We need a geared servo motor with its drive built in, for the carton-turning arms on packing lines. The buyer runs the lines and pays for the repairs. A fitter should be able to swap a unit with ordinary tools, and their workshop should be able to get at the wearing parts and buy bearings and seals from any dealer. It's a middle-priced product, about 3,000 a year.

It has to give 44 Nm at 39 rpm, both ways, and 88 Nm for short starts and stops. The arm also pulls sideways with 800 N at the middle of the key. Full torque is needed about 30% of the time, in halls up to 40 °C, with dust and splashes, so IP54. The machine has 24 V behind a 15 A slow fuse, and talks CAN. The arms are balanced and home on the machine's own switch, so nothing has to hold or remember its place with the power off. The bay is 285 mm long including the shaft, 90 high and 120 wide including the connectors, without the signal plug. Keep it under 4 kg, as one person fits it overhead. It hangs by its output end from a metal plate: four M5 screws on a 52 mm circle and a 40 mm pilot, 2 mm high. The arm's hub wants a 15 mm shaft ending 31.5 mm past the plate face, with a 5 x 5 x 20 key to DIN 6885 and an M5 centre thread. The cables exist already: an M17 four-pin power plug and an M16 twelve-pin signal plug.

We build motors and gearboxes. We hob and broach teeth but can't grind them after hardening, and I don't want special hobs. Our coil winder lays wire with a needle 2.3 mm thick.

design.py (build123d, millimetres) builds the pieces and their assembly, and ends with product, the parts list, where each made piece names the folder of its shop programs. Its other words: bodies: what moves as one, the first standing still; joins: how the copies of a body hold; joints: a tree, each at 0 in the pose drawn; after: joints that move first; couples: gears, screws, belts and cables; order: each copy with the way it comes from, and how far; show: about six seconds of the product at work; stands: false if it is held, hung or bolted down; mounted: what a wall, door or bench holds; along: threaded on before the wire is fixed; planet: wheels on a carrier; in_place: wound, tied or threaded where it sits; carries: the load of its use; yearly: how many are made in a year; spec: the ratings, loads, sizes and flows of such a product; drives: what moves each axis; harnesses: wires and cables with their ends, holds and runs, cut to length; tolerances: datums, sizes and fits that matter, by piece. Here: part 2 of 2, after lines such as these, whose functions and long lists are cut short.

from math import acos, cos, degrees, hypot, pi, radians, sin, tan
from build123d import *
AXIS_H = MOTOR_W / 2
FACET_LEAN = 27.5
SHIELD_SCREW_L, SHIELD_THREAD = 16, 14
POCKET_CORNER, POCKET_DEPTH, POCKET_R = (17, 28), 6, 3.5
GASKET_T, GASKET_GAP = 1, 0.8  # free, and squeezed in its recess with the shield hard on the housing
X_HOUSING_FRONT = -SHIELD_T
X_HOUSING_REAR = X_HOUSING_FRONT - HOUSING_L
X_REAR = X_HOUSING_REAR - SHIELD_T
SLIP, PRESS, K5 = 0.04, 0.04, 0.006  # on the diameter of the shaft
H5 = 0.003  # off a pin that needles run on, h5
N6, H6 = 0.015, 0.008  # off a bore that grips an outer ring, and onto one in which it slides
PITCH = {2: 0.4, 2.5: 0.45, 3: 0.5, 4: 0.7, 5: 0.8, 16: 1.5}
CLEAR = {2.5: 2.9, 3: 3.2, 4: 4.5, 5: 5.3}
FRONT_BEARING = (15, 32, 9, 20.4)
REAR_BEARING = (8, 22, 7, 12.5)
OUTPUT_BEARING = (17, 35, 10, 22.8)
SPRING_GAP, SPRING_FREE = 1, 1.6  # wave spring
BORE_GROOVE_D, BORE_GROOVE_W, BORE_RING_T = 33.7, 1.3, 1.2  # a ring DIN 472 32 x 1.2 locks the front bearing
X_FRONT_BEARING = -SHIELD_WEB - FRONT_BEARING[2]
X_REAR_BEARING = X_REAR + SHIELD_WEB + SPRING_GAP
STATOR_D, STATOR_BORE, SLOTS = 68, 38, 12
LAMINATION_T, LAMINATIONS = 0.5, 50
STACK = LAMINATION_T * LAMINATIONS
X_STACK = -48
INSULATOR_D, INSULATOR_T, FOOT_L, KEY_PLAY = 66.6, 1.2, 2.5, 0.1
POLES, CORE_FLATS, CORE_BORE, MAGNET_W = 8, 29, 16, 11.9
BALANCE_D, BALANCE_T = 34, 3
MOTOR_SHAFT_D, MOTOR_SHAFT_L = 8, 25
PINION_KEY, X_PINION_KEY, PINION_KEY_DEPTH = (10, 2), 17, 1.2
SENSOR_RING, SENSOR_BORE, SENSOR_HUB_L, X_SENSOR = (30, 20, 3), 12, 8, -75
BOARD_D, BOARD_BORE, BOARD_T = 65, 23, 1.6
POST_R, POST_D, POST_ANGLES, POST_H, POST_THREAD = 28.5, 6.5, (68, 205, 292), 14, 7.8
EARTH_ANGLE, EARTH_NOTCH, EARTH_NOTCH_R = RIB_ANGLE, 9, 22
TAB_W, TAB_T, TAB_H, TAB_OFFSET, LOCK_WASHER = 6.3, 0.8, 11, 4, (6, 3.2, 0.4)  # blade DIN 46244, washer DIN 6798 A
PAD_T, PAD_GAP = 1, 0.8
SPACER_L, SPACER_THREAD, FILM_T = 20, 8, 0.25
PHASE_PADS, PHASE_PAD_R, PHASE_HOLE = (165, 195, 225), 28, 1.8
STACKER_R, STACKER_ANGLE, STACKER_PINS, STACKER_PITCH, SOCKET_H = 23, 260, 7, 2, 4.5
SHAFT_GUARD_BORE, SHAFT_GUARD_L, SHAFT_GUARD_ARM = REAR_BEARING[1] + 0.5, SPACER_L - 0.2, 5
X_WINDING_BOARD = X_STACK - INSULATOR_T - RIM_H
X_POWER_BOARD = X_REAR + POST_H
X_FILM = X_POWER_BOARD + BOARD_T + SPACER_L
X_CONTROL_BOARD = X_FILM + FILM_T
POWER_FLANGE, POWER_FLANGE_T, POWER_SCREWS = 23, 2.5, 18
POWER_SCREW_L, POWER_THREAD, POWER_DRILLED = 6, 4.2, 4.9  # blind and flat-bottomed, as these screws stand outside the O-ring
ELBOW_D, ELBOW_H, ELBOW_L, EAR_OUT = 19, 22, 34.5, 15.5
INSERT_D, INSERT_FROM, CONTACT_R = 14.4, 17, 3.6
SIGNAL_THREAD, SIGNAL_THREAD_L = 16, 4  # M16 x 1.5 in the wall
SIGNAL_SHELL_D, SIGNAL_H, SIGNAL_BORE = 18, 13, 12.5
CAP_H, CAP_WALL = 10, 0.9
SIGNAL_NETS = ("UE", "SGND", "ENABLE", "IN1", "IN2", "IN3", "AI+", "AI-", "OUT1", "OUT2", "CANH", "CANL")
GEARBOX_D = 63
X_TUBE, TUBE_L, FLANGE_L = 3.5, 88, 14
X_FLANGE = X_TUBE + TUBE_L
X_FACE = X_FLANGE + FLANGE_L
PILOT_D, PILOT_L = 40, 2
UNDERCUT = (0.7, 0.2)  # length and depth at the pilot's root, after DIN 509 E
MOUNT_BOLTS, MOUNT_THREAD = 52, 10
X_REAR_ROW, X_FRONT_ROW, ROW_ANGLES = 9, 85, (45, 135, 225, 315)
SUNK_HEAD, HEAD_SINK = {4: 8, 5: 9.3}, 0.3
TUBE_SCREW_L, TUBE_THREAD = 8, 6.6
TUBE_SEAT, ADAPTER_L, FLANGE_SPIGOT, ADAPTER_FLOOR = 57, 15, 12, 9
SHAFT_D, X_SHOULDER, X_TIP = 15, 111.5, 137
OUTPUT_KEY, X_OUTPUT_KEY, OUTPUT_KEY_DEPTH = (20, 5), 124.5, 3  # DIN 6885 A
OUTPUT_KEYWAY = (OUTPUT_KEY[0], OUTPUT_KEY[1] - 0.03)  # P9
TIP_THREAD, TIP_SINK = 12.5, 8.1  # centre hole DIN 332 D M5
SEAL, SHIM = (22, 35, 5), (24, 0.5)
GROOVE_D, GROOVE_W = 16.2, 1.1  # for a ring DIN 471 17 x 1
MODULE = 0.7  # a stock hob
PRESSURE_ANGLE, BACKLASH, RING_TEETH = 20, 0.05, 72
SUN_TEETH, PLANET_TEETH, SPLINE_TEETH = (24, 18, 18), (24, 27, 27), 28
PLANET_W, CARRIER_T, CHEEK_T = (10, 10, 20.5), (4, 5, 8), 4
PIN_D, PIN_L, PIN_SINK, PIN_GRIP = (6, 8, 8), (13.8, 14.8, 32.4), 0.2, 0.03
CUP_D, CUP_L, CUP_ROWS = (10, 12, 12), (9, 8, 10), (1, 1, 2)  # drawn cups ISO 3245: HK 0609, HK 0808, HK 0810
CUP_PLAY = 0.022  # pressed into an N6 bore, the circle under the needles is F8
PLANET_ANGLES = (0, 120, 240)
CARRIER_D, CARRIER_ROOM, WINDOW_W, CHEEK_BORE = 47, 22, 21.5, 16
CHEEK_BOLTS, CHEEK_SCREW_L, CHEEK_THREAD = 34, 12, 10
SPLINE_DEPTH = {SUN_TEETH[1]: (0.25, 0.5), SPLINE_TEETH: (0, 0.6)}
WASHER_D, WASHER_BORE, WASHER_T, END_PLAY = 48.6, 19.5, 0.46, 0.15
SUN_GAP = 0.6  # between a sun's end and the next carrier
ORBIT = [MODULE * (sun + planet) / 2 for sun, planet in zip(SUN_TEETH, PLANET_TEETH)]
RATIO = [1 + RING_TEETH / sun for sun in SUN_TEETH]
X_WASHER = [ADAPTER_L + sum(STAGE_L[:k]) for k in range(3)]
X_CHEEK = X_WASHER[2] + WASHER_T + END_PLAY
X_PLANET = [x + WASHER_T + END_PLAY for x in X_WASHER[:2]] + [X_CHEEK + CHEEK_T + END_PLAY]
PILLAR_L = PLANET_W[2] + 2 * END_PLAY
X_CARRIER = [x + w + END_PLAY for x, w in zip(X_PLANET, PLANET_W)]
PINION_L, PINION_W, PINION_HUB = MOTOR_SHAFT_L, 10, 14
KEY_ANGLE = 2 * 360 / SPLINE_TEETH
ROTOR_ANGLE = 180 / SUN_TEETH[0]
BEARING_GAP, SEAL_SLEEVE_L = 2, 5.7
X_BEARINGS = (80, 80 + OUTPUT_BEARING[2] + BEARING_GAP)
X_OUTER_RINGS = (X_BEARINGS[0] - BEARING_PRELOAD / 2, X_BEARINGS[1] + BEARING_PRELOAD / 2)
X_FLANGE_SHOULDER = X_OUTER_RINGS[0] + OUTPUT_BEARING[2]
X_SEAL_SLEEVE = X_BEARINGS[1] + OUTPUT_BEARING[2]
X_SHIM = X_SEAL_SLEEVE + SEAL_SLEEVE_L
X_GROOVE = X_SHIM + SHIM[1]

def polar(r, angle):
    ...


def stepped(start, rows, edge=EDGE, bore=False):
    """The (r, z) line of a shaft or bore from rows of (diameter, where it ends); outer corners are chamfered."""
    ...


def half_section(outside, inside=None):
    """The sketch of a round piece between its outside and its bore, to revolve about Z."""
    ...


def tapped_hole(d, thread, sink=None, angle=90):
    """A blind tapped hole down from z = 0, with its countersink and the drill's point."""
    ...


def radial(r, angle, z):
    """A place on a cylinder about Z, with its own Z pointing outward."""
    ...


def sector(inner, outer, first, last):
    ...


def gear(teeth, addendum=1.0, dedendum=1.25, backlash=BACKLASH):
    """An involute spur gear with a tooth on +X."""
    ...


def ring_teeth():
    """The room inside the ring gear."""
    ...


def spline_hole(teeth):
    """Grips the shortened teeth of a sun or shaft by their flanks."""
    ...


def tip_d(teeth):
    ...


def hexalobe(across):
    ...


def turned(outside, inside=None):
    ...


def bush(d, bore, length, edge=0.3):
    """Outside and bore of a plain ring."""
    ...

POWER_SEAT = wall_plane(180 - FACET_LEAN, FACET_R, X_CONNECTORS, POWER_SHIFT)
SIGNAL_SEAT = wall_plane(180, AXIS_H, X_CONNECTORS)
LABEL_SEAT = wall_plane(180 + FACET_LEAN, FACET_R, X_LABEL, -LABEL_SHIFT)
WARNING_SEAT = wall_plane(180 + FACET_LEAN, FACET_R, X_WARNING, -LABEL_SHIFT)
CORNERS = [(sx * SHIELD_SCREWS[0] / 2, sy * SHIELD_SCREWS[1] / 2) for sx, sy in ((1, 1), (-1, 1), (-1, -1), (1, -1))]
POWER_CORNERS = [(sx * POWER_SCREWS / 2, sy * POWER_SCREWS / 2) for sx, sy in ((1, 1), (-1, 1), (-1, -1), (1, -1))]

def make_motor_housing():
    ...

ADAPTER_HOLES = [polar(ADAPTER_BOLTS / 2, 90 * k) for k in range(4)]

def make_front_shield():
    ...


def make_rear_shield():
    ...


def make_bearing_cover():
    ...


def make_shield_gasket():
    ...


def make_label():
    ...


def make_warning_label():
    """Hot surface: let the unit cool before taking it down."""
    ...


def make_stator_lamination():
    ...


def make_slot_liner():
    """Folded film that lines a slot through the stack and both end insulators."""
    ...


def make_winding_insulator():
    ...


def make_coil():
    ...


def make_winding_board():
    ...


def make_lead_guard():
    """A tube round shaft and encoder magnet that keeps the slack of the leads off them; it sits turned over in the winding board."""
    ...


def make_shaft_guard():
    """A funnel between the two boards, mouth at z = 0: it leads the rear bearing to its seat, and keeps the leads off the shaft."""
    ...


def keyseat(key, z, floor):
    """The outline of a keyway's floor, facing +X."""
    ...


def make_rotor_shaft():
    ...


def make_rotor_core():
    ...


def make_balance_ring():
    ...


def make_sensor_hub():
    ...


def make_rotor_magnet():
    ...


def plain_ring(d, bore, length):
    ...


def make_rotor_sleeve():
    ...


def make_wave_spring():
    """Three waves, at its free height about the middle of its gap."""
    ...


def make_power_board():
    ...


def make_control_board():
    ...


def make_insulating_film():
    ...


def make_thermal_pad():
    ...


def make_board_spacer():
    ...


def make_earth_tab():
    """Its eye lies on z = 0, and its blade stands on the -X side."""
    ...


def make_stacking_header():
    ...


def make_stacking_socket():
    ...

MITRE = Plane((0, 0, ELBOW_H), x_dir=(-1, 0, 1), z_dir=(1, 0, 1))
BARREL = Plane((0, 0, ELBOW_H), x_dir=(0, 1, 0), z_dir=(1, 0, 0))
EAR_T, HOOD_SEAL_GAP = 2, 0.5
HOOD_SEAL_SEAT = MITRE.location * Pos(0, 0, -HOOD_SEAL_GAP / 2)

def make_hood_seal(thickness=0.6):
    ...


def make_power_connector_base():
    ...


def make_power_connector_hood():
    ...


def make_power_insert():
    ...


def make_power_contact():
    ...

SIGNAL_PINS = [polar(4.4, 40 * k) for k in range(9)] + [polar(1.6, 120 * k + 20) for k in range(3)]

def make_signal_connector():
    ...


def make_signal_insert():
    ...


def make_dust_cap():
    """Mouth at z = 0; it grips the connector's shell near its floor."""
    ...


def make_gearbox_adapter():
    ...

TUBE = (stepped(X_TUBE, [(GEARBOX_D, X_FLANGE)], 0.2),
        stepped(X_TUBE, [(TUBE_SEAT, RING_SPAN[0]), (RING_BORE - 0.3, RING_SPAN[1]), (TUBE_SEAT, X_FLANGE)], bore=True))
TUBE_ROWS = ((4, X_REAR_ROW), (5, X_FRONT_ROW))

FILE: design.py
def make_ring_gear_tube():
    with BuildPart() as tube:
        revolve(half_section(*TUBE), Axis.Z)
        extrude(Plane.XY.offset(X_TUBE) * ring_teeth(), TUBE_L, dir=(0, 0, 1), mode=Mode.SUBTRACT)
        for d, z in TUBE_ROWS:
            with Locations(*[radial(GEARBOX_D / 2, angle, z) for angle in ROW_ANGLES]):
                CounterSinkHole(CLEAR[d] / 2, SUNK_HEAD[d] / 2 + HEAD_SINK, 5, 90)
    return tube.part


PINION = (stepped(0, [(PINION_HUB, PINION_L - PINION_W), (tip_d(SUN_TEETH[0]), PINION_L)], 0.3),
          stepped(0, [(MOTOR_SHAFT_D, PINION_L)], bore=True))
PINION_KEYWAY = MOTOR_SHAFT_D / 2 + 1  # DIN 6885, from the axis


def tooth_gaps(teeth):
    with BuildSketch() as sketch:
        Circle(tip_d(teeth) / 2 + 1)
        add(gear(teeth, addendum=1.1), mode=Mode.SUBTRACT)
    return sketch.sketch


def make_motor_pinion():
    with BuildPart() as pinion:
        revolve(half_section(*PINION), Axis.Z)
        extrude(tooth_gaps(SUN_TEETH[0]), PINION_L, mode=Mode.SUBTRACT)
        Box(PINION_KEYWAY, PINION_KEY[1], PINION_L, align=(Align.MIN, Align.CENTER, Align.MIN), mode=Mode.SUBTRACT)
    return pinion.part


def spline_d(teeth):
    """Teeth that serve as a spline are ground down, and centre the carrier by their tips."""
    return MODULE * (teeth + 2 * SPLINE_DEPTH[teeth][0]) + PRESS


def sun_profile(stage):
    seat = CARRIER_T[stage - 1]
    length = X_CARRIER[stage] - X_CARRIER[stage - 1] - SUN_GAP
    return stepped(0, [(spline_d(SUN_TEETH[stage]), seat), (tip_d(SUN_TEETH[stage]), length)], 0.2)


def planet_profile(stage):
    return bush(tip_d(PLANET_TEETH[stage]), CUP_D[stage] - N6, PLANET_W[stage])


def toothed(teeth, outside, inside=None):
    with BuildPart() as wheel:
        revolve(half_section(outside, inside), Axis.Z)
        extrude(tooth_gaps(teeth), outside[-1][1], mode=Mode.SUBTRACT)
    return wheel.part


def make_second_sun():
    return toothed(SUN_TEETH[1], sun_profile(1))


def make_third_sun():
    return toothed(SUN_TEETH[2], sun_profile(2))


def make_first_planet():
    return toothed(PLANET_TEETH[0], *planet_profile(0))


def make_second_planet():
    return toothed(PLANET_TEETH[1], *planet_profile(1))


def make_third_planet():
    return toothed(PLANET_TEETH[2], *planet_profile(2))


CARRIER_SPLINE = (*SUN_TEETH[1:], SPLINE_TEETH)
PIN_PLACES = [[polar(orbit, angle) for angle in PLANET_ANGLES] for orbit in ORBIT]
PILLARS = [polar(CHEEK_BOLTS / 2, angle + 180 / len(PLANET_ANGLES)) for angle in PLANET_ANGLES]
CHEEK = bush(CARRIER_D, CHEEK_BORE, CHEEK_T)


def carrier(stage, start=0.0):
    """The plate stands on z = 0, with the planets below it."""
    with BuildPart() as plate:
        revolve(half_section(stepped(start, [(CARRIER_D, CARRIER_T[stage])])), Axis.Z)
        extrude(spline_hole(CARRIER_SPLINE[stage]), CARRIER_T[stage], dir=(0, 0, 1), mode=Mode.SUBTRACT)
        with Locations(*PIN_PLACES[stage]):
            Hole((PIN_D[stage] - PIN_GRIP) / 2)
    return plate.part


def make_first_carrier():
    return carrier(0)


def make_second_carrier():
    return carrier(1)


def make_output_carrier():
    """Three pillars reach between the planets to the cheek, so that the pins are held at both ends."""
    with BuildPart() as cage:
        add(carrier(2, -PILLAR_L))
        revolve(half_section(stepped(-PILLAR_L, [(CARRIER_ROOM, 0)], 0.2, bore=True)[:2] + [(CARRIER_ROOM / 2, 0)]), Axis.Z,
                mode=Mode.SUBTRACT)
        with BuildSketch():
            for angle, pin in zip(PLANET_ANGLES, PIN_PLACES[2]):
                SlotCenterPoint(polar(CARRIER_D / 2, angle), pin, WINDOW_W)
        extrude(amount=-PILLAR_L, mode=Mode.SUBTRACT)
        with Locations(*[Location((x, y, -PILLAR_L), (180, 0, 0)) for x, y in PILLARS]):
            add(tapped_hole(5, CHEEK_THREAD), mode=Mode.SUBTRACT)
    return cage.part


def make_carrier_cheek():
    with BuildPart() as cheek:
        revolve(half_section(*CHEEK), Axis.Z)
        with Locations(*PIN_PLACES[2]):
            Hole((PIN_D[2] - PIN_GRIP) / 2)
        with Locations(*[(x, y, CHEEK_T) for x, y in PILLARS]):
            CounterSinkHole(CLEAR[5] / 2, SUNK_HEAD[5] / 2 + HEAD_SINK, counter_sink_angle=90)
    return cheek.part


def pin_profile(stage):
    return stepped(0, [(PIN_D[stage] - H5, PIN_L[stage])], 0.4)


def make_first_pin():
    return turned(pin_profile(0))


def make_second_pin():
    return turned(pin_profile(1))


def make_third_pin():
    return turned(pin_profile(2))


def make_thrust_washer():
    return plain_ring(WASHER_D, WASHER_BORE, WASHER_T)


OUTPUT_SHAFT_ROWS = [(spline_d(SPLINE_TEETH), X_CARRIER[2] + CARRIER_T[2]), (tip_d(SPLINE_TEETH), X_BEARINGS[0]),
                     (OUTPUT_BEARING[0] + K5, X_SHOULDER), (SHAFT_D, X_TIP)]
OUTPUT_SHAFT = stepped(X_CARRIER[2], OUTPUT_SHAFT_ROWS, 0.2)[:-2] + [(SHAFT_D / 2, X_TIP - 1.2), (SHAFT_D / 2 - 0.7, X_TIP)]


def make_output_shaft():
    with BuildPart() as shaft:
        revolve(half_section(OUTPUT_SHAFT), Axis.Z)
        extrude(Plane.XY.offset(X_BEARINGS[0]) * tooth_gaps(SPLINE_TEETH), X_CARRIER[2] - X_BEARINGS[0], mode=Mode.SUBTRACT)
        with BuildSketch(Plane.XY.offset(X_GROOVE)):
            Circle(OUTPUT_BEARING[0])
            Circle(GROOVE_D / 2, mode=Mode.SUBTRACT)
        extrude(amount=GROOVE_W, mode=Mode.SUBTRACT)
        extrude(keyseat(OUTPUT_KEYWAY, X_OUTPUT_KEY, SHAFT_D / 2 - OUTPUT_KEY_DEPTH), 5, mode=Mode.SUBTRACT)
        with Locations((0, 0, X_TIP)):
            add(tapped_hole(5, TIP_THREAD, TIP_SINK, 60), mode=Mode.SUBTRACT)
    return shaft.part


X_SPIGOT, OUTPUT_SEAT = X_FLANGE - FLANGE_SPIGOT, OUTPUT_BEARING[1] + H6
FLANGE = (stepped(X_SPIGOT, [(TUBE_SEAT - SLIP, X_FLANGE), (GEARBOX_D, X_FACE), (PILOT_D - 0.01, X_FACE + PILOT_L)], 0.4),
          stepped(X_SPIGOT, [(OUTPUT_SEAT, X_FLANGE_SHOULDER), (31, X_OUTER_RINGS[1]),
                             (OUTPUT_SEAT, X_FACE + PILOT_L)], 0.3, bore=True))
PILOT_R = FLANGE[0][-2][0]
PILOT_RELIEF = [(PILOT_R - UNDERCUT[1], X_FACE), (PILOT_R - UNDERCUT[1], X_FACE + UNDERCUT[0] - 2 * UNDERCUT[1]),
                (PILOT_R, X_FACE + UNDERCUT[0])]
MOUNT_HOLES = [polar(MOUNT_BOLTS / 2, 90 * k) for k in range(4)]


def make_output_flange():
    with BuildPart() as flange:
        revolve(half_section(*FLANGE), Axis.Z)
        revolve(half_section([(PILOT_R + 1, X_FACE), (PILOT_R + 1, X_FACE + UNDERCUT[0])], PILOT_RELIEF), Axis.Z, mode=Mode.SUBTRACT)
        with Locations(*[(x, y, X_FACE) for x, y in MOUNT_HOLES]):
            add(tapped_hole(5, MOUNT_THREAD), mode=Mode.SUBTRACT)
        with Locations(*[radial((TUBE_SEAT - SLIP) / 2, angle, X_FRONT_ROW) for angle in ROW_ANGLES]):
            add(tapped_hole(5, TUBE_THREAD), mode=Mode.SUBTRACT)
    return flange.part


BEARING_SPACER = bush(SEAL[0], OUTPUT_BEARING[0] + 0.1, BEARING_GAP, 0.2)
SEAL_SLEEVE = bush(SEAL[0], OUTPUT_BEARING[0] - 0.02, SEAL_SLEEVE_L)


def make_bearing_spacer():
    return turned(*BEARING_SPACER)


def make_seal_sleeve():
    return turned(*SEAL_SLEEVE)


# ---------------------------------------------------------------- standard parts
def make_shaft_seal():
    lip, outside, width = SEAL[0] / 2, SEAL[1] / 2 + 0.1, SEAL[2]  # with its press allowance
    return turned([(outside - 0.3, 0), (outside, 0.5), (outside, width - 0.3), (outside - 0.3, width)],
                  [(outside - 1.5, 0), (outside - 1.5, width - 1.5), (lip + 2, width - 1.5), (lip + 2, 0.8), (lip + 0.6, 0.8),
                   (lip, 1.4), (lip, 1.9), (lip + 0.5, width - 0.5), (lip + 2.4, width - 0.5), (lip + 2.9, width)])


def make_retaining_ring():
    with BuildPart() as ring:
        with BuildSketch():
            with Locations((-0.5, 0)):
                Circle(GROOVE_D / 2 + 1.8)
            for side in (-1, 1):
                SlotCenterPoint(polar(9.9, side * 21), polar(9.9, side * 25), 4)
            Circle(GROOVE_D / 2, mode=Mode.SUBTRACT)
            Rectangle(15, 2.4, align=(Align.MIN, Align.CENTER), mode=Mode.SUBTRACT)
            with Locations(polar(10, 23), polar(10, -23)):
                Circle(1.7 / 2, mode=Mode.SUBTRACT)
        extrude(amount=1)
    return ring.part


def make_bore_ring():
    groove = BORE_GROOVE_D / 2
    with BuildPart() as ring:
        with BuildSketch():
            Circle(groove)
            with Locations((0.7, 0)):
                Circle(groove - 2.5, mode=Mode.SUBTRACT)
            add(sector(groove / 2, groove + 1, -19, 19), mode=Mode.SUBTRACT)
            for side in (-1, 1):
                SlotCenterPoint(polar(groove - 2.8, side * 24), polar(groove - 3.2, side * 24), 4.4)
                with PolarLocations(groove - 3.1, 1, side * 24):
                    Circle(2.5 / 2, mode=Mode.SUBTRACT)
        extrude(amount=BORE_RING_T)
    return ring.part


def make_needle_cup(stage):
    """Cup, cage and needles as one ring."""
    return turned(*bush(CUP_D[stage], PIN_D[stage] + CUP_PLAY, CUP_L[stage]))


def make_key(length, width):
    with BuildPart() as key:
        extrude(keyseat((length, width), 0, 0), width)
        chamfer(key.edges().group_by(Axis.X)[-1], width / 20)
    return key.part


def make_bearing(bore, outside, width, split_d):
    """The inner ring with its raceway, and the outer ring with balls and seals."""
    r, middle = split_d / 2, width / 2
    race = [(r, 0), (r, middle - 1.2), (r - 0.6, middle - 0.6), (r - 0.6, middle + 0.6), (r, middle + 1.2), (r, width)]
    return (turned(race, stepped(0, [(bore, width)], 0.3, bore=True)),
            turned(stepped(0, [(outside, width)], 0.3), [(r + 0.02, z) for r, z in race]))


def make_o_ring(bore, cord):
    with BuildPart() as ring:
        Torus((bore + cord) / 2, cord / 2)
    return ring.part


def shank(d, length):
    return [(0.4 * d, -length), (d / 2, 0.1 * d - length)]


def make_pan_screw(d, length, head_d, head_h, drive):
    """ISO 14583."""
    with BuildPart() as screw:
        revolve(half_section(shank(d, length) + [(d / 2, 0), (head_d / 2, 0), (head_d / 2, head_h)]), Axis.Z)
        fillet(screw.edges().filter_by(GeomType.CIRCLE).sort_by(Axis.Z)[-1], 0.55 * head_h)
        extrude(Plane.XY.offset(head_h) * hexalobe(drive), -0.55 * head_h, mode=Mode.SUBTRACT)
    return screw.part


def make_sunk_screw(d, length, drive):
    """ISO 14581."""
    with BuildPart() as screw:
        revolve(half_section(shank(d, length) + [(d / 2, (d - SUNK_HEAD[d]) / 2), (SUNK_HEAD[d] / 2, 0)]), Axis.Z)
        extrude(hexalobe(drive), -0.35 * d, mode=Mode.SUBTRACT)
    return screw.part


def make_cap_screw(d, length, head_d, key):
    """ISO 4762."""
    with BuildPart() as screw:
        revolve(half_section(shank(d, length) + [(d / 2, 0), (head_d / 2, 0), (head_d / 2, 0.9 * d), (0.45 * head_d, d)]), Axis.Z)
        with BuildSketch(Plane.XY.offset(d)):
            RegularPolygon(key / 2, 6, major_radius=False)
        extrude(amount=-0.55 * d, mode=Mode.SUBTRACT)
    return screw.part


# ---------------------------------------------------------------- places
SHAFT_LINE = Plane((0, 0, AXIS_H), x_dir=(0, 1, 0), z_dir=(1, 0, 0)).location
OVER = Rot(180, 0, 0)
POWER_PLACE = SHAFT_LINE * POWER_SEAT.location
SIGNAL_PLACE = SHAFT_LINE * SIGNAL_SEAT.location
X_PIN = [x + t - PIN_SINK - length for x, t, length in zip(X_CARRIER, CARRIER_T, PIN_L)]
X_CUP = [x + (w - rows * length) / 2 for x, w, rows, length in zip(X_PLANET, PLANET_W, CUP_ROWS, CUP_L)]
INSERT_PLACE = POWER_PLACE * BARREL.location * Pos(0, 0, INSERT_FROM)


def at(x, angle=0.0, r=0.0):
    """A place at station x, turned by angle about the shaft and r out from it."""
    return SHAFT_LINE * Rot(0, 0, angle) * Pos(r, 0, x)


def point(x, angle=0.0, r=0.0):
    return [x, polar(r, angle)[0], AXIS_H + polar(r, angle)[1]]


def outward(angle):
    return [0, *polar(1, angle)]


if __name__ == "__main__":
    lamination, insulator, coil, magnet = make_stator_lamination(), make_winding_insulator(), make_coil(), make_rotor_magnet()
    gasket, balance_ring, spacer, washer = make_shield_gasket(), make_balance_ring(), make_board_spacer(), make_thrust_washer()
    planets = make_first_planet(), make_second_planet(), make_third_planet()
    pins = make_first_pin(), make_second_pin(), make_third_pin()
    cups = [make_needle_cup(stage) for stage in range(3)]
    liner, cheek_screw = make_slot_liner(), make_sunk_screw(5, CHEEK_SCREW_L, 4.5)
    front_inner, front_outer = make_bearing(*FRONT_BEARING)
    rear_inner, rear_outer = make_bearing(*REAR_BEARING)
    output_inner, output_outer = make_bearing(*OUTPUT_BEARING)
    shield_screw, board_screw = make_pan_screw(4, SHIELD_SCREW_L, 8, 3.1, 3.9), make_pan_screw(3, 8, 5.6, 2.4, 2.8)
    connector_screw, adapter_screw = make_pan_screw(2.5, POWER_SCREW_L, 5, 2.1, 2.4), make_cap_screw(4, 16, 7, 3)
    rear_screw, front_screw = make_sunk_screw(4, TUBE_SCREW_L, 3.9), make_sunk_screw(5, TUBE_SCREW_L, 4.5)
    contact = make_power_contact()
    assembly = Compound(children=[
        at(0) * make_motor_housing(),  # Motor housing-1
        at(0) * make_front_shield(),  # Front shield-1
        at(X_REAR) * OVER * make_rear_shield(),  # Rear shield-1
        at(X_REAR) * OVER * make_bearing_cover(),  # Bearing cover-1
        *[at(x - GASKET_T / 2) * gasket for x in (X_HOUSING_FRONT - GASKET_GAP / 2, X_HOUSING_REAR + GASKET_GAP / 2)],  # Shield gasket
        *[at(-POCKET_DEPTH) * Pos(x, y) * shield_screw for x, y in CORNERS],  # Shield screw
        *[at(X_REAR + POCKET_DEPTH) * Pos(x, y) * OVER * shield_screw for x, y in CORNERS],  # Shield screw
        SHAFT_LINE * LABEL_SEAT.location * make_label(),  # Label-1
        SHAFT_LINE * WARNING_SEAT.location * make_warning_label(),  # Warning label-1
        *[at(X_STACK + k * LAMINATION_T) * lamination for k in range(LAMINATIONS)],  # Stator lamination
        at(X_STACK + STACK) * insulator,  # Winding insulator-1
        at(X_STACK) * OVER * insulator,  # Winding insulator-2
        *[at(X_STACK - INSULATOR_T, 360 * (k + 0.5) / SLOTS) * liner for k in range(SLOTS)],  # Slot liner
        *[at(X_STACK, 360 * k / SLOTS) * coil for k in range(SLOTS)],  # Coil
        at(X_WINDING_BOARD) * OVER * make_winding_board(),  # Winding board-1
        at(X_WINDING_BOARD - BOARD_T) * OVER * make_lead_guard(),  # Lead guard-1
        at(0, ROTOR_ANGLE) * make_rotor_shaft(),  # Rotor shaft-1
        at(X_STACK) * make_rotor_core(),  # Rotor core-1
        *[at(X_STACK, 360 * k / POLES) * magnet for k in range(POLES)],  # Rotor magnet
        at(X_STACK) * make_rotor_sleeve(),  # Rotor sleeve-1
        *[at(x) * balance_ring for x in (X_STACK + STACK, X_STACK - BALANCE_T)],  # Balance ring
        at(X_SENSOR) * make_sensor_hub(),  # Sensor hub-1
        at(X_SENSOR) * plain_ring(*SENSOR_RING),  # Encoder magnet-1
        at(X_FRONT_BEARING) * front_inner,  # Front bearing inner-1
        at(X_FRONT_BEARING) * front_outer,  # Front bearing outer-1
        at(X_FRONT_BEARING - BORE_RING_T) * make_bore_ring(),  # Bore ring-1
        at(X_REAR_BEARING) * rear_inner,  # Rear bearing inner-1
        at(X_REAR_BEARING) * rear_outer,  # Rear bearing outer-1
        at(X_REAR_BEARING - SPRING_GAP / 2) * make_wave_spring(),  # Wave spring-1
        at(X_POWER_BOARD - (PAD_GAP + PAD_T) / 2) * make_thermal_pad(),  # Thermal pad-1
        at(X_POWER_BOARD) * make_power_board(),  # Power board-1
        at(X_POWER_BOARD, EARTH_ANGLE, POST_R) * make_earth_tab(),  # Earth tab-1
        at(X_POWER_BOARD + TAB_T, EARTH_ANGLE, POST_R) * plain_ring(*LOCK_WASHER),  # Earth washer-1
        at(X_POWER_BOARD + TAB_T + LOCK_WASHER[2], EARTH_ANGLE, POST_R) * board_screw,  # Earth screw-1
        at(X_POWER_BOARD + BOARD_T + SHAFT_GUARD_L) * OVER * make_shaft_guard(),  # Shaft guard-1
        *[at(X_POWER_BOARD + BOARD_T, angle, POST_R) * spacer for angle in POST_ANGLES],  # Board spacer
        at(X_POWER_BOARD + BOARD_T, STACKER_ANGLE, STACKER_R) * make_stacking_header(),  # Stacking header-1
        at(X_CONTROL_BOARD, STACKER_ANGLE, STACKER_R) * make_stacking_socket(),  # Stacking socket-1
        at(X_FILM) * make_insulating_film(),  # Insulating film-1
        at(X_CONTROL_BOARD) * make_control_board(),  # Control board-1
        *[at(X_CONTROL_BOARD + BOARD_T, angle, POST_R) * board_screw for angle in POST_ANGLES],  # Board screw
        POWER_PLACE * Pos(0, 0, 0.6) * make_o_ring(15, 1.5),  # Power O-ring-1
        POWER_PLACE * make_power_connector_base(),  # Power connector base-1
        *[POWER_PLACE * Pos(x, y, POWER_FLANGE_T) * connector_screw for x, y in POWER_CORNERS],  # Connector screw
        POWER_PLACE * HOOD_SEAL_SEAT * make_hood_seal(),  # Hood seal-1
        POWER_PLACE * make_power_connector_hood(),  # Power connector hood-1
        INSERT_PLACE * make_power_insert(),  # Power insert-1
        *[INSERT_PLACE * Pos(*polar(CONTACT_R, 90 * k)) * contact for k in range(4)],  # Power contact
        POWER_PLACE * BARREL.location * Pos(0, 0, 22.8) * make_o_ring(15.8, 1.5),  # Coupling ring-1
        POWER_PLACE * MITRE.location * Pos(EAR_OUT, 0, EAR_T) * make_pan_screw(2, 5, 4, 1.6, 1.75),  # Hood screw-1
        SIGNAL_PLACE * Pos(0, 0, 0.6) * make_o_ring(16, 1.5),  # Signal O-ring-1
        SIGNAL_PLACE * make_signal_connector(),  # Signal connector-1
        SIGNAL_PLACE * make_signal_insert(),  # Signal insert-1
        SIGNAL_PLACE * Pos(0, 0, SIGNAL_H + CAP_WALL - CAP_H) * make_dust_cap(),  # Dust cap-1
        at(0) * make_gearbox_adapter(),  # Gearbox adapter-1
        *[at(ADAPTER_FLOOR) * Pos(x, y) * adapter_screw for x, y in ADAPTER_HOLES],  # Adapter screw
        at(0) * make_ring_gear_tube(),  # Ring gear tube-1
        *[SHAFT_LINE * radial(GEARBOX_D / 2 - HEAD_SINK, angle, X_REAR_ROW) * rear_screw for angle in ROW_ANGLES],  # Rear tube screw
        *[SHAFT_LINE * radial(GEARBOX_D / 2 - HEAD_SINK, angle, X_FRONT_ROW) * front_screw for angle in ROW_ANGLES],  # Front tube screw
        at(0, ROTOR_ANGLE) * make_motor_pinion(),  # Motor pinion-1
        at(X_PINION_KEY, ROTOR_ANGLE, MOTOR_SHAFT_D / 2 - PINION_KEY_DEPTH) * make_key(*PINION_KEY),  # Pinion key-1
        *[at(x) * washer for x in X_WASHER],  # Thrust washer
        *[at(X_PLANET[0], angle, ORBIT[0]) * planets[0] for angle in PLANET_ANGLES],  # First planet
        *[at(X_CUP[0], angle, ORBIT[0]) * cups[0] for angle in PLANET_ANGLES],  # First needle cup
        *[at(X_PIN[0], angle, ORBIT[0]) * pins[0] for angle in PLANET_ANGLES],  # First pin
        at(X_CARRIER[0]) * make_first_carrier(),  # First carrier-1
        at(X_CARRIER[0]) * make_second_sun(),  # Second sun-1
        *[at(X_PLANET[1], angle, ORBIT[1]) * planets[1] for angle in PLANET_ANGLES],  # Second planet
        *[at(X_CUP[1], angle, ORBIT[1]) * cups[1] for angle in PLANET_ANGLES],  # Second needle cup
        *[at(X_PIN[1], angle, ORBIT[1]) * pins[1] for angle in PLANET_ANGLES],  # Second pin
        at(X_CARRIER[1]) * make_second_carrier(),  # Second carrier-1
        at(X_CARRIER[1]) * make_third_sun(),  # Third sun-1
        *[at(X_PLANET[2], angle, ORBIT[2]) * planets[2] for angle in PLANET_ANGLES],  # Third planet
        *[at(X_CUP[2] + row * CUP_L[2], angle, ORBIT[2]) * cups[2] for row in (0, 1) for angle in PLANET_ANGLES],  # Third needle cup
        *[at(X_PIN[2], angle, ORBIT[2]) * pins[2] for angle in PLANET_ANGLES],  # Third pin
        at(X_CARRIER[2]) * make_output_carrier(),  # Output carrier-1
        at(X_CHEEK + CHEEK_T) * OVER * make_carrier_cheek(),  # Carrier cheek-1
        *[at(X_CHEEK + HEAD_SINK) * Pos(x, y) * OVER * cheek_screw for x, y in PILLARS],  # Cheek screw
        at(0, KEY_ANGLE) * make_output_shaft(),  # Output shaft-1
        at(0) * make_output_flange(),  # Output flange-1
        *[at(x) * output_inner for x in X_BEARINGS],  # Output bearing inner
        *[at(x) * output_outer for x in X_OUTER_RINGS],  # Output bearing outer
        at(X_BEARINGS[1] - BEARING_GAP) * make_bearing_spacer(),  # Bearing spacer-1
        at(X_SEAL_SLEEVE) * make_seal_sleeve(),  # Seal sleeve-1
        at(X_FACE + PILOT_L - SEAL[2] - 0.1) * make_shaft_seal(),  # Shaft seal-1
        at(X_SHIM) * plain_ring(SHIM[0], OUTPUT_BEARING[0] + 0.1, SHIM[1]),  # Shim-1
        at(X_GROOVE, 90) * make_retaining_ring(),  # Retaining ring-1
        at(X_OUTPUT_KEY, KEY_ANGLE, SHAFT_D / 2 - OUTPUT_KEY_DEPTH) * make_key(*OUTPUT_KEY),  # Output key-1
    ])


# ---------------------------------------------------------------- the product
def copies(name, count, first=1):
    return [f"{name}-{k}" for k in range(first, first + count)]


def rings(bearing, k=1):
    return [f"{bearing} inner-{k}", f"{bearing} outer-{k}"]


def thread(d, start, end, male=True):
    return {"male": male, "d": d, "pitch": PITCH[d], "from": list(start), "to": list(end)}


def screw(standard, d, length, head=0.0):  # every screw goes in with threadlocker, which is no piece here
    return {"bought": f"{standard} M{d}x{length} hexalobular screw", "material": "steel", "finish": "zinc steel",
            "threads": [thread(d, (0, 0, -head), (0, 0, -length))]}


def put(what, way, travel):
    return {"put": [what] if isinstance(what, str) else what, "from": list(way), "travel": travel}


def spot(place, x=0.0, y=0.0, z=0.0):
    return list((place * Pos(x, y, z)).position)


FRONT, REAR = [1, 0, 0], [-1, 0, 0]
POWER_OUT, SIGNAL_OUT = outward(180 - FACET_LEAN), outward(180)
HOOD_OUT = (Vector(POWER_OUT) + Vector(FRONT)).normalized()
STAGES = ("First", "Second", "Third")
CARRIERS = ("first carrier", "second carrier", "output")
SUNS = (("rotor", "Motor pinion-1"), ("first carrier", "Second sun-1"), ("second carrier", "Third sun-1"))
CARRIER_PLATES = ("First carrier-1", "Second carrier-1", "Output carrier-1")
PLANETS = [(stage, k + 1, angle, f"{STAGES[stage].lower()} planet {k + 1}") for stage in range(3) for k, angle in enumerate(PLANET_ANGLES)]
CUPS = {name: [f"{STAGES[stage]} needle cup-{k + 3 * row}" for row in range(CUP_ROWS[stage])] for stage, k, angle, name in PLANETS}
PLANET_GROUPS = [[f"@{name}" for stage, k, angle, name in PLANETS if stage == n] for n in range(3)]
STACK_COPIES = copies("Stator lamination", LAMINATIONS)
GEAR_STEEL, SHAFT_STEEL = "case-hardening steel 16MnCr5", "alloy steel 42CrMo4"

MADE = {  # the pad's silicone is ceramic-filled and tacky, and the coil's copper is soft and enamelled
    "Motor housing": ("aluminium 6063-T6", "#3a3a3c anodised"),
    "Front shield": ("aluminium A380", "aluminium"), "Rear shield": ("aluminium A380", "aluminium"),
    "Bearing cover": ("aluminium 6061-T6", "aluminium"), "Shield gasket": ("rubber NBR", "black rubber"),
    "Label": ("PET", "white plastic"), "Dust cap": ("LDPE", "#d9d9d6 plastic"),
    "Warning label": ("PET", "yellow plastic"),
    "Stator lamination": ("electrical steel M400-50A", "steel"), "Winding insulator": ("PA6-GF30", "black plastic"),
    "Coil": ("copper", "copper"), "Winding board": ("FR4", "green plastic"), "Lead guard": ("PA6-GF30", "black plastic"),
    "Slot liner": ("PET", "white plastic"), "Shaft guard": ("PA6-GF30", "black plastic"),
    "Rotor shaft": (SHAFT_STEEL, "steel"), "Rotor core": ("free-cutting steel 11SMnPb30", "steel"),
    "Rotor sleeve": ("stainless steel 304", "stainless steel"), "Balance ring": ("brass C360", "brass"),
    "Sensor hub": ("aluminium 6061-T6", "aluminium"), "Thermal pad": ("silicone", "light blue plastic"),
    "Power board": ("FR4", "green plastic"), "Control board": ("FR4", "green plastic"), "Insulating film": ("PET", "white plastic"),
    "Gearbox adapter": ("aluminium 6061-T6", "aluminium"), "Ring gear tube": (SHAFT_STEEL, "blackened steel"),
    "Motor pinion": (GEAR_STEEL, "steel"), "Second sun": (GEAR_STEEL, "steel"), "Third sun": (GEAR_STEEL, "steel"),
    "First planet": (GEAR_STEEL, "steel"), "Second planet": (GEAR_STEEL, "steel"), "Third planet": (GEAR_STEEL, "steel"),
    "First carrier": ("steel C45", "steel"), "Second carrier": ("steel C45", "steel"), "Output carrier": (SHAFT_STEEL, "steel"),
    "Thrust washer": ("spring steel", "steel"), "Output shaft": (SHAFT_STEEL, "polished steel"),
    "Output flange": ("free-cutting steel 11SMnPb30", "nickel"), "Bearing spacer": ("free-cutting steel 11SMnPb30", "steel"),
    "Seal sleeve": ("bearing steel 100Cr6", "steel"), "Carrier cheek": (SHAFT_STEEL, "steel"),
    **{f"{stage} pin": ("bearing steel 100Cr6", "steel") for stage in STAGES},
}
POWER_WIRES = (("+24V", "board.1", "red", 12.2), ("BALLAST", "board.3", "orange", 3), ("GND", "board.2", "black", 12.2),
               ("PE", "earth.1", "green-yellow", 0))
SIGNAL_COLOURS = ("red", "black", "orange", "yellow", "blue", "brown", "pink", "violet", "grey", "grey", "white", "green")
HOOD = "M17 angled power receptacle hood with 4 pins, 20 A 630 V"
SOCKET = "M16 panel connector, 12 pins, 3 A 60 V, IP67"
BOUGHT = {
    "Shield screw": screw("ISO14583", 4, SHIELD_SCREW_L), "Board screw": screw("ISO14583", 3, 8),
    "Connector screw": screw("ISO14583", 2.5, POWER_SCREW_L), "Hood screw": screw("ISO14583", 2, 5),
    "Rear tube screw": screw("ISO14581 countersunk", 4, TUBE_SCREW_L, (SUNK_HEAD[4] - 4) / 2),
    "Front tube screw": screw("ISO14581 countersunk", 5, TUBE_SCREW_L, (SUNK_HEAD[5] - 5) / 2),
    "Cheek screw": screw("ISO14581 countersunk", 5, CHEEK_SCREW_L, (SUNK_HEAD[5] - 5) / 2),
    "Earth screw": screw("ISO14583", 3, 8),
    "Earth washer": {"bought": "serrated lock washer DIN 6798 A 3.2", "material": "spring steel", "finish": "zinc steel"},
    "Earth tab": {"bought": "blade terminal 6.3 x 0.8, bent 90 degrees, for an M3 screw", "material": "brass", "finish": "nickel"},
    "Adapter screw": {"bought": "ISO4762 M4x16"},
    # sealed deep-groove bearings; balls, cage and seals are drawn with the outer ring
    **{f"{name} bearing {ring}": {"bought": f"BEARING {size}", "material": "steel", "finish": "steel"}
       for name, size in (("Front", "6002 C3"), ("Rear", "608 C3"), ("Output", "6003")) for ring in ("inner", "outer")},
    "Wave spring": {"bought": "wave spring washer 18 x 21.6 x 0.25 for a 608 bearing", "material": "spring steel",
                    "finish": "blackened steel", "flexible": True},
    "Rotor magnet": {"bought": "bevelled loaf magnet NdFeB N38SH, 25 long", "material": "steel", "finish": "nickel", "grams": 7},
    "Encoder magnet": {"bought": "bonded NdFeB ring magnet 30 x 20 x 3, 8 poles", "finish": "dark grey plastic", "grams": 7},
    "Board spacer": {"bought": "hexagon standoff M3 x 20, male-female", "material": "brass", "finish": "nickel",
                     "threads": [thread(3, (0, 0, 0), (0, 0, -SPACER_THREAD)),
                                 thread(3, (0, 0, SPACER_L), (0, 0, SPACER_L - SPACER_THREAD), False)]},
    "Stacking header": {"bought": "board stacking pin header 2 x 7, 2 mm pitch, SMD", "finish": "black plastic", "grams": 0.9},
    "Stacking socket": {"bought": "pin socket 2 x 7, 2 mm pitch, SMD", "finish": "black plastic", "grams": 0.5},
    "Power connector base": {"bought": "M17 angled receptacle base, flange 23 x 23", "material": "zinc", "finish": "nickel", "grams": 28,
                             "threads": [thread(2, spot(MITRE.location, EAR_OUT), spot(MITRE.location, EAR_OUT, 0, -4.5), False)]},
    "Power connector hood": {"bought": HOOD, "material": "zinc", "finish": "nickel", "grams": 27},
    "Power insert": {"bought": HOOD, "material": "PA6", "finish": "black plastic", "grams": 3},
    "Power contact": {"bought": HOOD, "material": "brass", "finish": "gold", "grams": 0.3},
    "Coupling ring": {"bought": HOOD, "material": "rubber", "finish": "black rubber", "grams": 0.1},
    "Hood seal": {"bought": "NBR seal of the M17 angled receptacle", "material": "rubber NBR", "finish": "black rubber", "grams": 0.1},
    "Power O-ring": {"bought": "ORING 15x1.5"}, "Signal O-ring": {"bought": "ORING 16x1.5"},
    "Signal connector": {"bought": SOCKET, "material": "brass", "finish": "nickel", "grams": 15,
                         "threads": [thread(SIGNAL_THREAD, (0, 0, 1.2), (0, 0, -SIGNAL_THREAD_L))]},
    "Signal insert": {"bought": SOCKET, "material": "PA6", "finish": "black plastic", "grams": 2},
    **{f"{stage} needle cup": {"bought": f"drawn cup needle roller bearing HK {d:02}{length:02}", "material": "steel",
                               "finish": "steel", "grams": grams} for stage, d, length, grams in zip(STAGES, PIN_D, CUP_L, (2.5, 2.7, 3))},
    "Bore ring": {"bought": "circlip DIN 472 32x1.2", "material": "spring steel", "finish": "blackened steel", "flexible": True},
    "Pinion key": {"bought": "parallel key DIN 6885 A 2x2x10", "material": "steel C45", "finish": "steel"},
    "Output key": {"bought": "parallel key DIN 6885 A 5x5x20", "material": "steel C45", "finish": "steel"},
    "Shaft seal": {"bought": "radial shaft seal FKM 22x35x5", "material": "rubber FKM", "finish": "#6b4c3e plastic", "grams": 6},
    "Shim": {"bought": "shim washer DIN 988 17x24x0.5", "material": "spring steel", "finish": "blackened steel"},
    "Retaining ring": {"bought": "circlip DIN 471 17x1", "material": "spring steel", "finish": "blackened steel", "flexible": True},
}

product = {
    "name": "Geared servo actuator, 75 mm brushless motor with 63 mm planetary gearbox",
    "yearly": 3000,
    "pieces": {**{name: {"folder": name.lower().replace(" ", "_"), "material": material, "finish": finish}
                  for name, (material, finish) in MADE.items()}, **BOUGHT},
    "bodies": {
        "frame": ["Motor housing-1"],
        "output": ["Output shaft-1", "Output carrier-1", *copies("Third pin", 3), *copies("Output bearing inner", 2),
                   "Bearing spacer-1", "Seal sleeve-1", "Shim-1", "Retaining ring-1", "Output key-1", "Carrier cheek-1",
                   *copies("Cheek screw", 3)],
        "second carrier": ["Second carrier-1", "Third sun-1", *copies("Second pin", 3)],
        "first carrier": ["First carrier-1", "Second sun-1", *copies("First pin", 3)],
        "rotor": ["Rotor shaft-1", "Rotor core-1", *copies("Rotor magnet", POLES), "Rotor sleeve-1", *copies("Balance ring", 2),
                  "Sensor hub-1", "Encoder magnet-1", "Front bearing inner-1", "Rear bearing inner-1", "Motor pinion-1", "Pinion key-1"],
        **{name: [f"{STAGES[stage]} planet-{k}", *CUPS[name]] for stage, k, angle, name in PLANETS},
    },
    "joints": [  # all turn without end; the first two carriers have no bearing, and float on their planets' teeth
        *[{"name": name, "type": "hinge", "on": "frame", "moves": name, "at": point(x), "axis": FRONT}
          for name, x in (("output", X_BEARINGS[1]), ("second carrier", X_CARRIER[1]), ("first carrier", X_CARRIER[0]),
                          ("rotor", X_FRONT_BEARING))],
        *[{"name": name, "type": "hinge", "on": CARRIERS[stage], "moves": name,
           "at": point(X_PLANET[stage] + PLANET_W[stage] / 2, angle, ORBIT[stage]), "axis": FRONT} for stage, k, angle, name in PLANETS],
    ],
    "couples": [
        *[{"follows": SUNS[stage][0], "drive": CARRIERS[stage], "ratio": RATIO[stage],
           "between": [SUNS[stage][1], f"{STAGES[stage]} planet-1"], "planet": True} for stage in (2, 1, 0)],
        *[{"follows": name, "drive": CARRIERS[stage], "ratio": -RING_TEETH / PLANET_TEETH[stage],
           "between": [f"{STAGES[stage]} planet-{k}", "Ring gear tube-1"], "planet": True} for stage, k, angle, name in PLANETS],
    ],
    # 0.61 Nm at 3900 rpm through 100:1 at 73 %; the drive's current limit, twice the rated one at 73 %, is set for 88 Nm
    # from the measured efficiency.
    # Thermistors at winding and bridge fold the current back.
    "drives": [{"joint": "output", "by": ["Coil-1", "Rotor core-1"], "rated": 44, "peak": 88, "speed": 234, "brake": False}],
    "joins": [
        *[[name, "Motor housing-1", "glue"] for name in STACK_COPIES],
        *[[a, b, "glue"] for a, b in zip(STACK_COPIES, STACK_COPIES[1:])],  # bonding varnish
        ["Winding insulator-1", STACK_COPIES[-1], "glue"], ["Winding insulator-2", STACK_COPIES[0], "glue"],  # impregnating resin
        *[[liner, coil, "glue"] for liner, coil in zip(copies("Slot liner", SLOTS), copies("Coil", SLOTS))],
        *[[name, "Winding board-1", "solder"] for name in copies("Coil", SLOTS)],
        *[[name, "Rotor shaft-1", "press"] for name in ("Rotor core-1", *copies("Balance ring", 2), "Sensor hub-1", "Motor pinion-1",
                                                         "Front bearing inner-1", "Rear bearing inner-1")],
        *[[name, other, "glue"] for name in copies("Rotor magnet", POLES) for other in ("Rotor core-1", "Rotor sleeve-1")],
        ["Encoder magnet-1", "Sensor hub-1", "glue"], ["Winding board-1", "Winding insulator-2", "glue"],
        ["Lead guard-1", "Winding board-1", "glue"], ["Shaft guard-1", "Power board-1", "glue"],
        # inserts and contacts latch in the bought connectors
        ["Signal insert-1", "Signal connector-1", "press"], ["Power insert-1", "Power connector hood-1", "press"],
        *[[name, "Power insert-1", "press"] for name in copies("Power contact", 4)],
        ["Front bearing outer-1", "Front shield-1", "press"], ["Bearing cover-1", "Rear shield-1", "press"],
        ["Stacking header-1", "Power board-1", "solder"], ["Stacking socket-1", "Control board-1", "solder"],
        ["Thermal pad-1", "Rear shield-1", "glue"], ["Label-1", "Motor housing-1", "glue"],
        ["Warning label-1", "Motor housing-1", "glue"], ["Dust cap-1", "Signal connector-1", "press"],
        *[[f"{STAGES[stage]} pin-{k}", CARRIER_PLATES[stage], "press"] for stage, k, angle, name in PLANETS],
        *[[name, "Carrier cheek-1", "press"] for name in copies("Third pin", 3)],
        *[[cup, f"{STAGES[stage]} planet-{k}", "press"] for stage, k, angle, name in PLANETS for cup in CUPS[name]],
        *[[name, plate, "press"] for name, plate in zip(("Second sun-1", "Third sun-1", "Output shaft-1"), CARRIER_PLATES)],
        *[[name, "Output shaft-1", "press"] for name in (*copies("Output bearing inner", 2), "Seal sleeve-1", "Output key-1")],
        ["Shaft seal-1", "Output flange-1", "press"],
    ],
    # The cage's pin holes are drilled and reamed in line with the cheek screwed on; both rims get the pair's number beside one pin.
    "tolerances": {"together": [["Output carrier", "Carrier cheek"]]},
    "order": [  # grease in the gears, sealant on the gearbox's spigots and magnetising the rotor have no steps
        # the blanking die stacks and interlocks the sheets, and drops the pack as one part
        {"group": "stator pack", "steps": [{"put": STACK_COPIES[:1]}, *[put(name, FRONT, 10) for name in STACK_COPIES[1:]]]},
        {"group": "stator", "steps": [  # wound, soldered and then impregnated, which beds the turns on the liners
            {"put": ["@stator pack"]}, put("Winding insulator-1", FRONT, 20), put("Winding insulator-2", REAR, 20),
            put(copies("Slot liner", SLOTS), FRONT, 45),
            {"put": copies("Coil", SLOTS), "in_place": "wound"}, put("Winding board-1", REAR, 20), put("Lead guard-1", REAR, 20)]},
        {"group": "rotor", "steps": [
            {"put": ["Rotor shaft-1"]}, put("Balance ring-1", REAR, 100), put("Rotor core-1", REAR, 100),
            *[put(name, REAR, 40) for name in copies("Rotor magnet", POLES)], put("Rotor sleeve-1", REAR, 100),
            put("Balance ring-2", REAR, 80), put("Sensor hub-1", REAR, 60), put("Encoder magnet-1", REAR, 50)]},
        # No press force crosses the balls: the front bearing goes in by its outer ring, a sleeve through the shield's lip backs its
        # inner ring for the rotor, and the bare rear end of the shaft stands on the anvil for the pinion.
        {"group": "drive end", "steps": [
            {"put": ["Front shield-1"]}, put(rings("Front bearing"), REAR, 25), put("Bore ring-1", REAR, 15), put("@rotor", REAR, 50),
            put("Pinion key-1", outward(ROTOR_ANGLE), 15), put("Motor pinion-1", FRONT, 35), put(rings("Rear bearing"), REAR, 20)]},
        {"group": "power stage", "steps": [{"put": ["Power board-1"]}, put("Stacking header-1", FRONT, 20)]},
        {"group": "control", "steps": [{"put": ["Control board-1"]}, put("Stacking socket-1", REAR, 15)]},
        {"group": "electronics", "steps": [
            {"put": ["Rear shield-1"]}, put("Wave spring-1", FRONT, 25), put("Thermal pad-1", FRONT, 15),
            put("Earth tab-1", FRONT, 15), put("Earth washer-1", FRONT, 15), put("Earth screw-1", FRONT, 20),
            put("@power stage", FRONT, 20), put(copies("Board spacer", 3), FRONT, 30), put("Shaft guard-1", FRONT, 30),
            put("Insulating film-1", FRONT, 20), put("@control", FRONT, 25), put(copies("Board screw", 3), FRONT, 20)]},
        *[{"group": name, "steps": [{"put": [f"{STAGES[stage]} planet-{k}"]},
                                    *[put(cup, way, 15) for cup, way in zip(CUPS[name], (REAR, FRONT))]]}
          for stage, k, angle, name in PLANETS],
        {"group": "output shaft", "steps": [  # the cheek goes back on the carrier that it was reamed with, mark to mark
            {"put": ["Output carrier-1"]}, put(copies("Third pin", 3), REAR, 35), put("Output shaft-1", FRONT, 25),
            *[put(group, REAR, 30) for group in PLANET_GROUPS[2]],
            put("Carrier cheek-1", REAR, 15), put(copies("Cheek screw", 3), REAR, 20)]},
        *[{"group": CARRIERS[stage], "steps": [
            {"put": [CARRIER_PLATES[stage]]}, put(copies(f"{STAGES[stage]} pin", 3), REAR, 20), put(SUNS[stage + 1][1], FRONT, 20)]}
          for stage in (1, 0)],
        {"group": "gearbox", "steps": [
            {"put": ["@output shaft"]}, put(rings("Output bearing", 1), FRONT, 65), put("Output flange-1", FRONT, 65),
            put("Bearing spacer-1", FRONT, 55), put(rings("Output bearing", 2), FRONT, 55), put("Seal sleeve-1", FRONT, 45),
            put("Shaft seal-1", FRONT, 45), put("Shim-1", FRONT, 40), put("Retaining ring-1", FRONT, 40),
            put("Ring gear tube-1", REAR, 60),
            *[put(name, outward(angle), 20) for name, angle in zip(copies("Front tube screw", 4), ROW_ANGLES)],
            put("Thrust washer-3", REAR, 60), put("@second carrier", REAR, 80), *[put(group, REAR, 55) for group in PLANET_GROUPS[1]],
            put("Thrust washer-2", REAR, 40), put("@first carrier", REAR, 55), *[put(group, REAR, 35) for group in PLANET_GROUPS[0]],
            put("Thrust washer-1", REAR, 25)]},
        {"put": ["Motor housing-1"]}, put("@stator", FRONT, 65),
        put("Power O-ring-1", POWER_OUT, 15), put("Power connector base-1", POWER_OUT, 20),
        *[{"put": [name], "path": [10 * Vector(POWER_OUT), 2 * y * Vector(outward(90 - FACET_LEAN))]}
          for name, (x, y) in zip(copies("Connector screw", 4), POWER_CORNERS)],
        put("Hood seal-1", HOOD_OUT, 20),
        put(["Power connector hood-1", "Power insert-1", *copies("Power contact", 4), "Coupling ring-1"], HOOD_OUT, 25),
        put("Hood screw-1", HOOD_OUT, 20),
        put("Signal O-ring-1", SIGNAL_OUT, 15), put(["Signal connector-1", "Signal insert-1"], SIGNAL_OUT, 20),
        put("Shield gasket-2", REAR, 20), put("@electronics", REAR, 50), put(copies("Shield screw", 4, 5), REAR, 30),
        # a mandrel through the open rear shield takes the shaft by its centre hole and guides the rotor through the stator
        put("Shield gasket-1", FRONT, 20), put("@drive end", FRONT, 115), put(copies("Shield screw", 4), FRONT, 30),
        # on its first run the drive measures the angle between sensors, magnets and winding, and stores it
        put("Bearing cover-1", REAR, 15), put("Gearbox adapter-1", FRONT, 35),
        put(copies("Adapter screw", 4), FRONT, 35), put("@gearbox", FRONT, 35),
        *[put(name, outward(angle), 20) for name, angle in zip(copies("Rear tube screw", 4), ROW_ANGLES)],
        put("Output key-1", outward(KEY_ANGLE), 15), put("Dust cap-1", SIGNAL_OUT, 20), put("Label-1", outward(180 + FACET_LEAN), 10),
        put("Warning label-1", outward(180 + FACET_LEAN), 10),
    ],
    # Rails: +24V, the machine's supply, 12.2 A (24 A peak), by the Power harness to the three half bridges; from it the power
    # board makes +10V (20 mA) for the gate drivers and +3V3 (6 mA) for the current amplifiers. UE, the machine's 24 V logic
    # supply, 40 mA, by the Signal harness; from it the control board makes +5V and +3V3 (120 mA) for processor, sensors and CAN.
    # Motor: half bridges U, V, W, by the Phases harness. Hall and angle sensors: on the control board, under the encoder magnet.
    # Stop: the machine drops ENABLE (Signal harness) and cuts +24V. An outside ballast resistor hangs on the chopper. No brake.
    # The winding's thermistor reaches the control board by the Thermistor harness.
    # Fuses are the machine's: 15 A slow for +24V (AWG16 PTFE bears 15.6 A, the MR30 plugs 15 A and 30 A peak), 1 A for UE.
    # The signal ground joins GND through 10 ohms and a resettable fuse, so that no motor current takes it.
    # PE has its own screw in the rear shield.
    # The leads are crimped or soldered to both connectors on the bench
    "harnesses": [
        {"name": "Power", "after": "Power insert-1",
         "ends": {"socket": {"on": "Power insert-1", "by": "solder", "at": spot(INSERT_PLACE), "out": REAR,
                             "pins": {str(k): spot(INSERT_PLACE, *polar(CONTACT_R, 90 * k)) for k in range(1, 5)}},
                  "board": {"board": "Power board-1", "ref": "J1", "by": "MR30", "out": FRONT,
                            "keyed": "female on the lead; the phase plug is male"},
                  "earth": {"on": "Earth tab-1", "by": "spade 6.3", "out": FRONT,
                            "at": point(X_POWER_BOARD + TAB_H, EARTH_ANGLE, POST_R - TAB_OFFSET - TAB_T / 2)}},
         "holds": {"wall": {"by": "glue", "on": "Motor housing-1", "at": spot(POWER_PLACE, -3.5, 0, -2),
                            "along": outward(-FACET_LEAN)},
                   "fork": {"at": point(-77, 148, 26), "along": FRONT}},
         "runs": [{"via": ["socket", 40, spot(POWER_PLACE, 6, 0, ELBOW_H), spot(POWER_PLACE, -2, 0, 14), "wall", 24, "fork"], "cover": "sleeve"},
                  ["fork", 31, point(-67, 132, 25), "board"], ["fork", 46, point(-64, 125, 28), point(-66, 100, 25), "earth"]],
         "wires": [[net, f"socket.{k}", end, f"AWG16 PTFE {colour}", amps] for k, (net, end, colour, amps) in enumerate(POWER_WIRES, 1)]},
        {"name": "Signal", "after": "Signal insert-1",
         "ends": {"socket": {"on": "Signal insert-1", "by": "solder", "at": spot(SIGNAL_PLACE), "out": outward(0),
                             "pins": {str(k): spot(SIGNAL_PLACE, *pin) for k, pin in enumerate(SIGNAL_PINS, 1)}},
                  "board": {"board": "Control board-1", "ref": "J1"}},
         "holds": {"wall": {"by": "glue", "on": "Motor housing-1", "at": point(-80, 183, 31), "along": FRONT}},
         "runs": [["socket", 18, point(-87, 181, 29), "wall", 50, point(-71.5, 200, 29), point(-69, 215, 29), point(-65, 242, 28), "board"]],
         "wires": [[net, f"socket.{k}", f"board.{k}", f"AWG28 PTFE {colour}", 0.1]
                   for k, (net, colour) in enumerate(zip(SIGNAL_NETS, SIGNAL_COLOURS), 1)]},
        {"name": "Phases", "after": "Lead guard-1",
         "ends": {**{phase: {"board": "Winding board-1", "ref": f"J{k}", "out": REAR} for k, phase in enumerate("UVW", 1)},
                  "board": {"board": "Power board-1", "ref": "J2", "by": "MR30", "out": FRONT,
                            "keyed": "male on the lead; the supply plug is female"}},
         "holds": {"fork": {"by": "glue", "on": "Lead guard-1", "at": point(-64.5, 285, 20.5), "along": outward(15)}},
         "runs": [*[[phase, length, point(-64.5, angle + 25, 22), "fork"] for phase, angle, length in zip("UVW", PHASE_PADS, (55, 43, 30))],
                  {"via": ["fork", 68, point(-62, 320, 21), point(-62, 355, 21), point(-63, 22, 25), point(-67, 8, 30), "board"], "cover": "sleeve"}],
         "wires": [[phase, f"{phase}.1", f"board.{k}", f"AWG16 PTFE {colour}", 12]
                   for k, (phase, colour) in enumerate(zip("UVW", ("brown", "black", "grey")), 1)]},
        {"name": "Thermistor", "after": "Lead guard-1",
         "ends": {"pads": {"board": "Winding board-1", "ref": "J4", "out": REAR}, "board": {"board": "Control board-1", "ref": "J3"}},
         "holds": {"dab": {"by": "glue", "on": "Winding board-1", "at": point(-59.4, 45, 23), "along": outward(135)}},
         "runs": [{"via": ["pads", 18, point(-64, 20, 24), point(-61, 33, 23), "dab", 66, point(-60, 75, 22), point(-60, 98, 24), point(-60, 92, 31), point(-61, 65, 30), "board"],
                   "cover": "twisted"}],
         "wires": [[net, f"pads.{k}", f"board.{k}", f"AWG28 PTFE {colour}", 0.001]
                   for k, (net, colour) in enumerate((("WINDING", "white"), ("GND", "black")), 1)]},
    ],
    "show": [{"move": {"output": 360}, "seconds": 2.5}, {"move": {"output": 270}, "seconds": 1},
             {"move": {"output": 180}, "seconds": 1}, {"move": {"output": 0}, "seconds": 1.5}],
    "stands": False,
    "mounted": ["Output flange-1"],
    "carries": [{"on": ["Output shaft-1"], "newtons": 800}],
    "spec": {"grams": 3500,
             "size": [257, None, None], "volts": 24, "watts": 293, "ip": 54,
             "mates": [["Output flange-1", "PCD 52"]],
             "loads": [{"joint": "output", "newton_metres": 44}]},
}
